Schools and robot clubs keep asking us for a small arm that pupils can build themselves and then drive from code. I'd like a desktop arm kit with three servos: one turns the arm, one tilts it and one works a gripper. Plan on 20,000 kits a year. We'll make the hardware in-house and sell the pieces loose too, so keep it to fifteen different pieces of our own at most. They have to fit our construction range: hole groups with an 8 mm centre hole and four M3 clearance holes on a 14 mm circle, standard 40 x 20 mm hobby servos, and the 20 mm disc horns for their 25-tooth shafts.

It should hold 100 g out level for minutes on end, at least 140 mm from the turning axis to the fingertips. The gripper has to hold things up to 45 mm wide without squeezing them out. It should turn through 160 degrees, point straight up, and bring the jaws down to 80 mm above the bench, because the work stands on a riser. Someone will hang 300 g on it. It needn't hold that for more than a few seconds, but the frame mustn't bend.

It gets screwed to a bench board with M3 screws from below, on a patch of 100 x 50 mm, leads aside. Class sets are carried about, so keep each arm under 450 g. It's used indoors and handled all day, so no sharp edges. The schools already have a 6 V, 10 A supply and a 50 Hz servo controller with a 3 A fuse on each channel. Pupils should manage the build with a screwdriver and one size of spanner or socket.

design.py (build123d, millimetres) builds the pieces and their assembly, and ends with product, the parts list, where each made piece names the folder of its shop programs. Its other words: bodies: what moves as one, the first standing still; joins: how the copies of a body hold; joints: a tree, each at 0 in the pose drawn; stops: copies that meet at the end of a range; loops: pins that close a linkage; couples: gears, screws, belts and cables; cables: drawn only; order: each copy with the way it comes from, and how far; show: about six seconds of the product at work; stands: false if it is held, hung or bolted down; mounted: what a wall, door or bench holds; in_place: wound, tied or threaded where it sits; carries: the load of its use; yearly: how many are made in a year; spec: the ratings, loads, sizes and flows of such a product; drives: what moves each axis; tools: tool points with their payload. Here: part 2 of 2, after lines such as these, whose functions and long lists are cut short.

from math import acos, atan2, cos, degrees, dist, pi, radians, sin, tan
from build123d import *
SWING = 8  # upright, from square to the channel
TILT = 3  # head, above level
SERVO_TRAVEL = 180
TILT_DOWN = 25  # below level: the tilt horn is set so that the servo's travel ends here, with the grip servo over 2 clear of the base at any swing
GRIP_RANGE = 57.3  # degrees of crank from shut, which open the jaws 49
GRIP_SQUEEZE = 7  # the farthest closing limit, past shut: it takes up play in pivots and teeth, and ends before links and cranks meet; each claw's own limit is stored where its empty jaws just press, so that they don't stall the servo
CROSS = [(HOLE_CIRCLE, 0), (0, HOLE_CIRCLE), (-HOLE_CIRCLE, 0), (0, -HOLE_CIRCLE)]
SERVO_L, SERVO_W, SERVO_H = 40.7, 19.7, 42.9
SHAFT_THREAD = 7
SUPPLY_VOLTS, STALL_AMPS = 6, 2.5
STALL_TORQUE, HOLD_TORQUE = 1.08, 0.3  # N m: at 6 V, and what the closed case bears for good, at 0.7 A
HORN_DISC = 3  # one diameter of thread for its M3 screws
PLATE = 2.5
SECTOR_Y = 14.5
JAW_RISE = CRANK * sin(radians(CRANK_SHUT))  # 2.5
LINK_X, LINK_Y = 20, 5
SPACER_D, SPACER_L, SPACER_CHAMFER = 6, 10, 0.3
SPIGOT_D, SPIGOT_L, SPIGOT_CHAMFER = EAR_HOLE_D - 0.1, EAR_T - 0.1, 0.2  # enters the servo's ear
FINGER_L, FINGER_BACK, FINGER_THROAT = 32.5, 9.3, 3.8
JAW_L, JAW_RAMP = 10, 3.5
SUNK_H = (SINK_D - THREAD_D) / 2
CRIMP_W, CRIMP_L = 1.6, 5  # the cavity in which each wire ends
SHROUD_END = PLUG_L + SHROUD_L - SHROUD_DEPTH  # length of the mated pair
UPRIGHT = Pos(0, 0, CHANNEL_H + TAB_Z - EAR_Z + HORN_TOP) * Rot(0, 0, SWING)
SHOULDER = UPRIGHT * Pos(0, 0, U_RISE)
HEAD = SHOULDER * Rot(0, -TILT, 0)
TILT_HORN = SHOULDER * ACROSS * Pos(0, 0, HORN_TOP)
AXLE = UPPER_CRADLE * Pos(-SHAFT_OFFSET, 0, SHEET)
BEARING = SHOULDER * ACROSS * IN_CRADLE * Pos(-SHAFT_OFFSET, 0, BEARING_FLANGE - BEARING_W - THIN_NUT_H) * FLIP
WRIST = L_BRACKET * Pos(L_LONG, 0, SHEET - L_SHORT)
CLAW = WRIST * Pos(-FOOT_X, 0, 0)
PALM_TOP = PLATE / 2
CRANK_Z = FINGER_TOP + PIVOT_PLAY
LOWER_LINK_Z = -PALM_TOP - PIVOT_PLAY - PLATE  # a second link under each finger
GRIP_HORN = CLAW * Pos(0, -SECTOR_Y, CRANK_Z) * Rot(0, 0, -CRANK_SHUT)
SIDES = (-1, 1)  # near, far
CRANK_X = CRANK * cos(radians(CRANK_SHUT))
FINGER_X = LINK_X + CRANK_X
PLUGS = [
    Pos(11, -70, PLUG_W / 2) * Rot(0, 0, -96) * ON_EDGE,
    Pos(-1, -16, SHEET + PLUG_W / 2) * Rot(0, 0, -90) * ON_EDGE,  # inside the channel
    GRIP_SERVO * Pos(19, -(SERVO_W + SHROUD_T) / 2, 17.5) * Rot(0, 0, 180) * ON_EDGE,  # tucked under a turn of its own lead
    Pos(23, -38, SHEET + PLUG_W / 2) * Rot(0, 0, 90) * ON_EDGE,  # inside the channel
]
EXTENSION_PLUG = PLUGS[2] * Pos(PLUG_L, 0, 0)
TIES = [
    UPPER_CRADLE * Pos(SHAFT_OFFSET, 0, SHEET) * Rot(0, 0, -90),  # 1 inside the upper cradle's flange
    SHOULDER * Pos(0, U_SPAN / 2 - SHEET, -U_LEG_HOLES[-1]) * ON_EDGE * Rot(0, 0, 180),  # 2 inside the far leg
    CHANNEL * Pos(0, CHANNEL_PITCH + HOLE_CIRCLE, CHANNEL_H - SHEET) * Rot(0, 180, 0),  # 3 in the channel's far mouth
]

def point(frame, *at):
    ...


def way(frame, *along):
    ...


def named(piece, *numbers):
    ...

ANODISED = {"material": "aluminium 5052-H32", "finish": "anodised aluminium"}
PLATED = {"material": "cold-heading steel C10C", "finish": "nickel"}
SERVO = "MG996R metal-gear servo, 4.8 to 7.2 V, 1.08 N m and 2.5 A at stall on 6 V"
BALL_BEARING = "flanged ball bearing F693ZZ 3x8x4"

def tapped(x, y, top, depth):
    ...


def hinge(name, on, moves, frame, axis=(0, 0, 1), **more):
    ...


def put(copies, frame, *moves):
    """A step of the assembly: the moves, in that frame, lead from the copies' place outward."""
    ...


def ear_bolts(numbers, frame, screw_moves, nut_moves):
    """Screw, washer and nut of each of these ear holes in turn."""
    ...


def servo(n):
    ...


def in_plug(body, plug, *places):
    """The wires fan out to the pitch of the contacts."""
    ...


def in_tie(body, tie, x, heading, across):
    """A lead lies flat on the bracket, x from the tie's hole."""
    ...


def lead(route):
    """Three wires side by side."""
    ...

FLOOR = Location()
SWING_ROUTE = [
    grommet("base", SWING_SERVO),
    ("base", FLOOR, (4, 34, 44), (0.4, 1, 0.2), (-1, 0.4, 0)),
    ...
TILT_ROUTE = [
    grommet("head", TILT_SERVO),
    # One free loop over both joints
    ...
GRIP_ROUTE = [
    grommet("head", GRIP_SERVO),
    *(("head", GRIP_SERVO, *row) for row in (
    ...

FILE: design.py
EXTENSION_ROUTE = [
    *in_plug("head", PLUGS[2], SHROUD_END - CRIMP_L, SHROUD_END),
    ("head", HEAD, (57, 14, -15), (-0.5, 1, 0.4), (0, 0, 1)),
    ("head", HEAD, (34, 21.7, -6), (-1, 0, 0), (0, 0, 1)),
    in_tie("head", TIES[0], 6, -1, -1),
    ("head", HEAD, (0, 21.6, -6), (-1, 0, -0.2), (0, 0, 1)),
    # Loop over the tilt joint
    ("head", HEAD, (-7, 20.5, -14), (-0.2, -0.4, -1), (-1, 0, 0.2)),
    ("upright", SHOULDER, (-8, 7, -21), (0, -1, -0.15), (-1, 0, 0)),
    ("upright", SHOULDER, (-1, 0, -23), (1, 0, -0.2), (0, -1, -0.3)),
    ("upright", SHOULDER, (6, 7, -25), (0, 1, -0.15), (0.6, 0, -1)),
    ("upright", SHOULDER, (-2, 18, -27), (-0.7, 1, -0.25), (-0.7, -0.6, -0.4)),
    in_tie("upright", TIES[1], 7, 1, 1),
    ("upright", SHOULDER, (-11, 23, -45), (-1, -0.2, -0.8), (-0.6, 0.6, 0.6)),
    # Loop over the swing joint
    ("upright", SHOULDER, (-19, 30, -53), (0, 1, -0.8), (-1, 0, 0)),
    ("upright", SHOULDER, (-3, 61, -85), (0.3, 0.1, -1), (-1, 0, 0)),
    ("base", FLOOR, (-4, 42, 28), (0, -1, -0.2), (1, 0, 0)),
    in_tie("base", TIES[2], 4, -1, -1),
    ("base", FLOOR, (1, -6, 19), (0, -1, -0.2), (0.5, 0, 1)),
    ("base", FLOOR, (-4, -46, 15), (0.1, -1, 0), (0, 0, 1)),
    ("base", FLOOR, (10, -63, 15), (1, 0, 0), (0, 0, 1)),
    ("base", FLOOR, (23, -52, 11), (0.1, 1, -0.4), (0, 0, 1)),
    *in_plug("base", PLUGS[3], 0, CRIMP_L)]

product = {
    "name": "3-DOF servo robot arm kit",
    "yearly": 20000,
    "pieces": {
        "Base channel": {"folder": "base_channel", **ANODISED},
        "Servo cradle": {"folder": "servo_cradle", **ANODISED},
        "Long U bracket": {"folder": "long_u_bracket", **ANODISED},
        "L bracket": {"folder": "l_bracket", **ANODISED},
        "Angle foot": {"folder": "angle_foot", **ANODISED},
        "Palm": {"folder": "palm", **ANODISED},
        "Driving sector": {"folder": "driving_sector", **ANODISED},
        "Idler sector": {"folder": "idler_sector", **ANODISED},
        "Parallel link": {"folder": "parallel_link", **ANODISED},
        "Finger plate": {"folder": "finger_plate", **ANODISED},
        "Pivot spacer": {"folder": "pivot_spacer", **ANODISED},
        "Servo spacer": {"folder": "servo_spacer", **ANODISED, "material": "aluminium 6061-T6", "threads": [tapped(0, 0, SPACER_L, SPACER_L + SPIGOT_L)]},
        "Disc horn": {"bought": "25T aluminium servo disc horn, 20 across, four M3 on 14", **ANODISED, "material": "aluminium 6061-T6", "grams": 2.4,
                      "threads": [tapped(x, y, 0, HORN_DISC) for x, y in CROSS]},
        "Servo case": {"bought": SERVO, "finish": "black plastic", "material": "PA6-GF30", "grams": 48},
        "Servo output": {"bought": SERVO, "finish": "brass", "material": "brass C360", "grams": 7, "threads": [tapped(0, 0, SERVO_H, SHAFT_THREAD)]},
        "Bearing outer ring": {"bought": BALL_BEARING, "finish": "steel", "material": "bearing steel 100Cr6", "grams": 0.7},
        "Bearing inner ring": {"bought": BALL_BEARING, "finish": "steel", "material": "bearing steel 100Cr6", "grams": 0.3},
        **{f"Screw M3x{length}": {"bought": f"ISO7045 M3x{length}", **PLATED} for length in (6, 8, 10, 12, 14, 18)},
        "Countersunk screw M3x6": {"bought": "cross-recessed countersunk screw ISO 7046 M3x6, recess No. 1", **PLATED, "grams": 0.4, "threads": [{**tapped(0, 0, -SUNK_H, 6 - SUNK_H), "male": True}]},
        "Nut M3": {"bought": "ISO4032 M3", **PLATED},
        "Thin nut M3": {"bought": "ISO4035 M3", **PLATED},
        "Lock nut M3": {"bought": "ISO10511 M3", **PLATED},
        "Washer M3": {"bought": "small washer ISO 7092 M3, 3.2 x 6 x 0.5", "finish": "nickel", "material": "steel DC01", "grams": 0.08},
        "Servo plug": {"bought": "three-way servo socket, 2.54 pitch, keyed, 3 A", "finish": "black plastic", "material": "PA6", "grams": 0.5},
        "Extension plug": {"bought": "servo extension lead 500 long, 22 AWG, 3 A: its keyed pin end", "finish": "black plastic", "material": "PA6", "grams": 1},
        "Cable tie": {"bought": "nylon cable tie 100 x 2.5", "finish": "black plastic", "material": "PA6", "grams": 0.1},
    },
    # The pivot screws with their washers and spacers are only just free and may creep round in their plates
    "bodies": {
        "base": ["Base channel-1", "Servo cradle-1", "Servo case-1"],
        "upright": ["Long U bracket-1", "Bearing outer ring-1", "Cable tie-2", *named("Servo output", 1, 2), *named("Disc horn", 1, 2), *named("Screw M3x6", 1, 2, *range(4, 12))],
        "head": ["Servo cradle-2", "L bracket-1", "Palm-1", "Bearing inner ring-1", "Screw M3x12-1", "Screw M3x14-1", *named("Servo case", 2, 3), *named("Angle foot", 1, 2),
                 *named("Servo spacer", 1, 2, 3, 4), *named("Pivot spacer", 1, 2, 3), *named("Screw M3x6", *range(14, 22)), *named("Countersunk screw M3x6", 1, 2), *named("Screw M3x8", *range(7, 15)),
                 *named("Screw M3x10", 1, 2), *named("Screw M3x18", 1, 2), *named("Nut M3", *range(7, 15), *range(17, 21)), *named("Washer M3", 1, 2, 7, 12, 13, 14, 15), *named("Lock nut M3", 1, 2, 7, 8),
                 "Thin nut M3-1", "Servo plug-3", "Extension plug-1", "Cable tie-1"],
        "driving crank": ["Driving sector-1", "Disc horn-3", "Servo output-3", *named("Screw M3x6", 3, 12, 13)],
        "idler crank": ["Idler sector-1"],
        "near finger": [*named("Finger plate", 1, 2), "Screw M3x8-15", "Nut M3-15", *named("Screw M3x18", 3, 5), *named("Washer M3", 3, 5), *named("Lock nut M3", 3, 5)],
        "far finger": [*named("Finger plate", 3, 4), "Screw M3x8-16", "Nut M3-16", *named("Screw M3x18", 4, 6), *named("Washer M3", 4, 6), *named("Lock nut M3", 4, 6)],
        "near upper link": ["Parallel link-1"],
        "near lower link": ["Parallel link-2"],
        "far upper link": ["Parallel link-3"],
        "far lower link": ["Parallel link-4"],
    },
    "joins": [["Cable tie-1", "Servo cradle-2", "tie"], ["Cable tie-2", "Long U bracket-1", "tie"], ["Cable tie-3", "Base channel-1", "tie"]],
    "joints": [
        hinge("swing", "base", "upright", UPRIGHT, range=[-SERVO_TRAVEL / 2 - SWING, SERVO_TRAVEL / 2 - SWING]),
        # At its lowest the jaws are 70 above the bench, so small work stands on a riser
        hinge("tilt", "upright", "head", SHOULDER, (0, -1, 0), range=[-TILT_DOWN - TILT, SERVO_TRAVEL - TILT_DOWN - TILT]),
        hinge("grip", "head", "driving crank", GRIP_HORN, (0, 0, -1), range=[-GRIP_SQUEEZE, GRIP_RANGE]),
        hinge("idler", "head", "idler crank", CLAW * Pos(0, SECTOR_Y, CRANK_Z)),
        hinge("near knuckle", "driving crank", "near finger", CLAW * Pos(CRANK_X, -SECTOR_Y - JAW_RISE, CRANK_Z)),
        hinge("far knuckle", "idler crank", "far finger", CLAW * Pos(CRANK_X, SECTOR_Y + JAW_RISE, CRANK_Z)),
        *(hinge(f"{name} {level} pivot", "head", f"{name} {level} link", CLAW * Pos(LINK_X, side * LINK_Y, z + PLATE / 2))
          for name, side in zip(("near", "far"), SIDES) for level, z in (("upper", CRANK_Z), ("lower", LOWER_LINK_Z))),
    ],
    "loops": [{"between": [f"{name} {level} link", f"{name} finger"], "at": point(CLAW, FINGER_X, side * (LINK_Y + JAW_RISE), z + PLATE / 2), "axis": way(CLAW, 0, 0, 1)}
              for name, side in zip(("near", "far"), SIDES) for level, z in (("upper", CRANK_Z), ("lower", LOWER_LINK_Z))],
    "couples": [{"follows": "idler", "drive": "grip", "ratio": 1, "between": ["Idler sector-1", "Driving sector-1"]}],
    "stops": [{"joint": "grip", "at": 0, "between": ["Finger plate-1", "Finger plate-3"]}],
    # The head with 100 g asks 0.26 N m of the tilt. More than rated is for seconds only, since the servo has no thermal cut-out; speed is unloaded.
    "drives": [{"joint": joint, "by": servo(n), "rated": HOLD_TORQUE, "peak": STALL_TORQUE, "speed": 429, "brake": False} for n, joint in enumerate(("swing", "tilt", "grip"), 1)],
    "tools": [{"on": "Finger plate-1", "at": point(CLAW, FINGER_X + FINGER_L - JAW_L / 2, 0, PALM_TOP), "payload_kg": 0.1}],
    # One rail: 6 V, 10 A, from the user's supply and 50 Hz pulse controller, which the kit leaves out; switching that supply off is the stop.
    # Each servo holds its own bridge driver and potentiometer and draws 2.5 A at stall, 7.5 A in all, through brown (0 V) and red (6 V); orange carries its pulse.
    # Each of the controller's three outlets takes a 3 A fuse, the rating of the leads and sockets.
    # Swing: its 300 lead to Servo plug-1. Tilt: its 300 lead to Servo plug-2. Grip: its 300 lead to Servo plug-3, then Extension plug-1 and the 500 extension to Servo plug-4.
    # The ties take the pull off the sockets, and between them the leads hang free. The tilt lead's loop is 180 long and needs 160 at the ends of travel;
    # the extension has 100 over the tilt joint and needs 80, and 120 over the swing joint and needs 110.
    # What is spare of each lead lies in the channel or in the turns round the grip servo and is left out
    "cables": [wire for route in (SWING_ROUTE, TILT_ROUTE, GRIP_ROUTE, EXTENSION_ROUTE) for wire in lead(route)],
    "order": [
        # Base
        {"put": ["Base channel-1"]},
        put("Servo cradle-1", FLOOR, (0, 0, 50)),
        put(named("Screw M3x8", 1, 2), FLOOR, (0, 0, 50)),
        put(named("Nut M3", 1, 2), FLOOR, (0, 0, -6), (-30, 0, 0)),
        put(servo(1), FLOOR, (0, 0, 2), (-40, 0, 0)),
        *ear_bolts((4, 6, 3, 5), FLOOR, [(0, 0, 30)], [(0, 0, -6), (-30, 0, 0)]),
        # Upright
        put("Disc horn-1", FLOOR, (0, 0, 20)),
        put("Screw M3x6-1", FLOOR, (0, 0, 20)),
        put("Long U bracket-1", FLOOR, (0, 0, 20)),
        put(named("Screw M3x6", 4, 5, 6, 7), FLOOR, (0, 0, 80)),
        # Claw: the feet are clamped on the bare palm, and go on the L bracket while a straight driver passes over it
        {"group": "claw", "steps": [
            {"put": ["Palm-1"]},
            put("Angle foot-1", CLAW, (0, 0, 20)),
            put("Angle foot-2", CLAW, (0, 0, -20)),
            put(named("Screw M3x10", 1, 2), CLAW, (0, 0, 40)),
            put(named("Nut M3", 17, 18), CLAW, (0, 0, -40)),
            put("L bracket-1", WRIST, (-40, 0, 0)),
            put(named("Screw M3x6", 20, 21), WRIST, (70, 0, 0)),
            put(named("Nut M3", 19, 20), WRIST, (-50, 0, 0)),
            put(named("Servo spacer", 1, 2, 3, 4), CLAW, (0, 0, -20)),
            put(named("Screw M3x6", 14, 15) + named("Countersunk screw M3x6", 1, 2), CLAW, (0, 0, 20)),
            put(servo(3), CLAW, (0, 0, -30)),
            put(named("Screw M3x6", 16, 17, 18, 19), CLAW, (0, 0, -50)),
            put("Disc horn-3", CLAW, (0, 0, 20)),
            put("Screw M3x6-3", CLAW, (0, 0, 20)),
            put("Driving sector-1", CLAW, (0, 0, 20)),
            put(named("Screw M3x6", 12, 13), CLAW, (0, 0, 20)),
            put(named("Pivot spacer", 1, 2, 3), CLAW, (0, 0, 20)),
            put("Idler sector-1", CLAW, (0, 0, 20)),
            put(named("Parallel link", 1, 3), CLAW, (0, 0, 20)),
            put(["Screw M3x14-1", *named("Screw M3x18", 1, 2, 3, 4, 5, 6)], CLAW, (0, 0, 30)),
            *(put(f"Finger plate-{n}", CLAW, (0, 0, -60)) for n in (1, 2, 3, 4)),
            put(named("Parallel link", 2, 4), CLAW, (0, 0, -60)),
            put(named("Washer M3", *range(1, 8)), CLAW, (0, 0, -60)),
            put(named("Lock nut M3", *range(1, 8)), CLAW, (0, 0, -60)),
            put(named("Screw M3x8", 15, 16), CLAW, (0, 0, 30)),
            put(named("Nut M3", 15, 16), CLAW, (0, 0, -60))]},
        # Head: the axle is locked to the cradle by its own nut and goes through the empty seat; the bearing follows from outside
        {"group": "head frame", "steps": [
            {"put": ["Servo cradle-2"]},
            put("Screw M3x12-1", AXLE, (0, 0, 50)),
            put("Thin nut M3-1", AXLE, (0, 0, -30)),
            put("@claw", HEAD, (60, 0, 0)),
            put(named("Screw M3x8", 11, 12, 13, 14), HEAD, (0, 0, -50)),
            put(named("Nut M3", 11, 12, 13, 14), HEAD, (0, 0, 20))]},
        put("@head frame", HEAD, (0, -12, 0), (0, 0, 80)),
        put(["Bearing outer ring-1", "Bearing inner ring-1"], BEARING, (0, 0, 30)),
        put("Lock nut M3-8", BEARING, (0, 0, 30)),
        # With the frame floated toward the far leg the servo has 1.6 of room; the horn's screws bring it in line before its ears are bolted
        {"group": "tilt servo", "steps": [{"put": servo(2)}, put("Disc horn-2", TILT_HORN, (0, 0, 20))]},
        put("@tilt servo", HEAD, (0, 0, -28), (-70, 0, 0)),
        put(named("Screw M3x6", 2, 8, 9, 10, 11), TILT_HORN, (0, 0, 30)),
        *ear_bolts((10, 9), HEAD, [(0, -50, 0)], [(0, 60, 0)]),
        *ear_bolts((8,), HEAD, [(0, -50, 0)], [(0, 6, 0), (-40, 0, 0)]),
        # With the head run down to its lowest, the last ear screw and its driver pass the near leg in a straight line
        *ear_bolts((7,), HEAD, [(0, -10, 0), (-40, 0, 0)], [(0, 6, 0), (-40, 0, 0)]),
        # Leads; the plugs come crimped on them, and these steps only lay them in place
        put(named("Servo plug", 1, 2, 4), FLOOR, (0, -70, 0)),
        put("Servo plug-3", PLUGS[2], (-60, 0, 0)),
        put("Extension plug-1", EXTENSION_PLUG, (50, 0, 0)),
        {"put": named("Cable tie", 1, 2, 3), "in_place": "tied"},
    ],
    "show": [
        {"move": {"swing": -50, "tilt": 25, "grip": GRIP_RANGE}, "seconds": 1.2},
        {"move": {"tilt": -TILT_DOWN - TILT}, "seconds": 0.8},
        {"move": {"grip": 20}, "seconds": 0.5},
        {"move": {"tilt": 60}, "seconds": 0.9},
        {"move": {"swing": 55, "tilt": -TILT_DOWN - TILT}, "seconds": 1.4},
        {"move": {"grip": GRIP_RANGE}, "seconds": 0.5},
        {"move": {"swing": 0, "tilt": 0, "grip": 0}, "seconds": 1},
    ],
    "spec": {"grams": 375, "volts": SUPPLY_VOLTS, "watts": 3 * SUPPLY_VOLTS * STALL_AMPS, "loads": [{"joint": "grip", "newton_metres": STALL_TORQUE}],
             "mates": [["Base channel-1", "PCD 14"]],
             # A lasting hold of 4 N a jaw, enough for 100 g, and a squeeze of 15 N a jaw for seconds only
             "work": [{"drive": "grip", "by": "motor", "out": "idler", "travel": GRIP_RANGE, "newtons": asked, "rated": 1000 * torque} for asked, torque in ((120, HOLD_TORQUE), (460, STALL_TORQUE))]},
    "carries": [{"on": ["Finger plate-1", "Finger plate-3"], "newtons": 3}],
    # The claw overhangs the base, so the user bolts it down: four M3 come up through the bench into the two end groups of the lower flange, 14 x 68 apart,
    # and a spanner reaches their nuts through the channel's open side and ends
    "stands": False,
    "mounted": ["Base channel-1"],
}
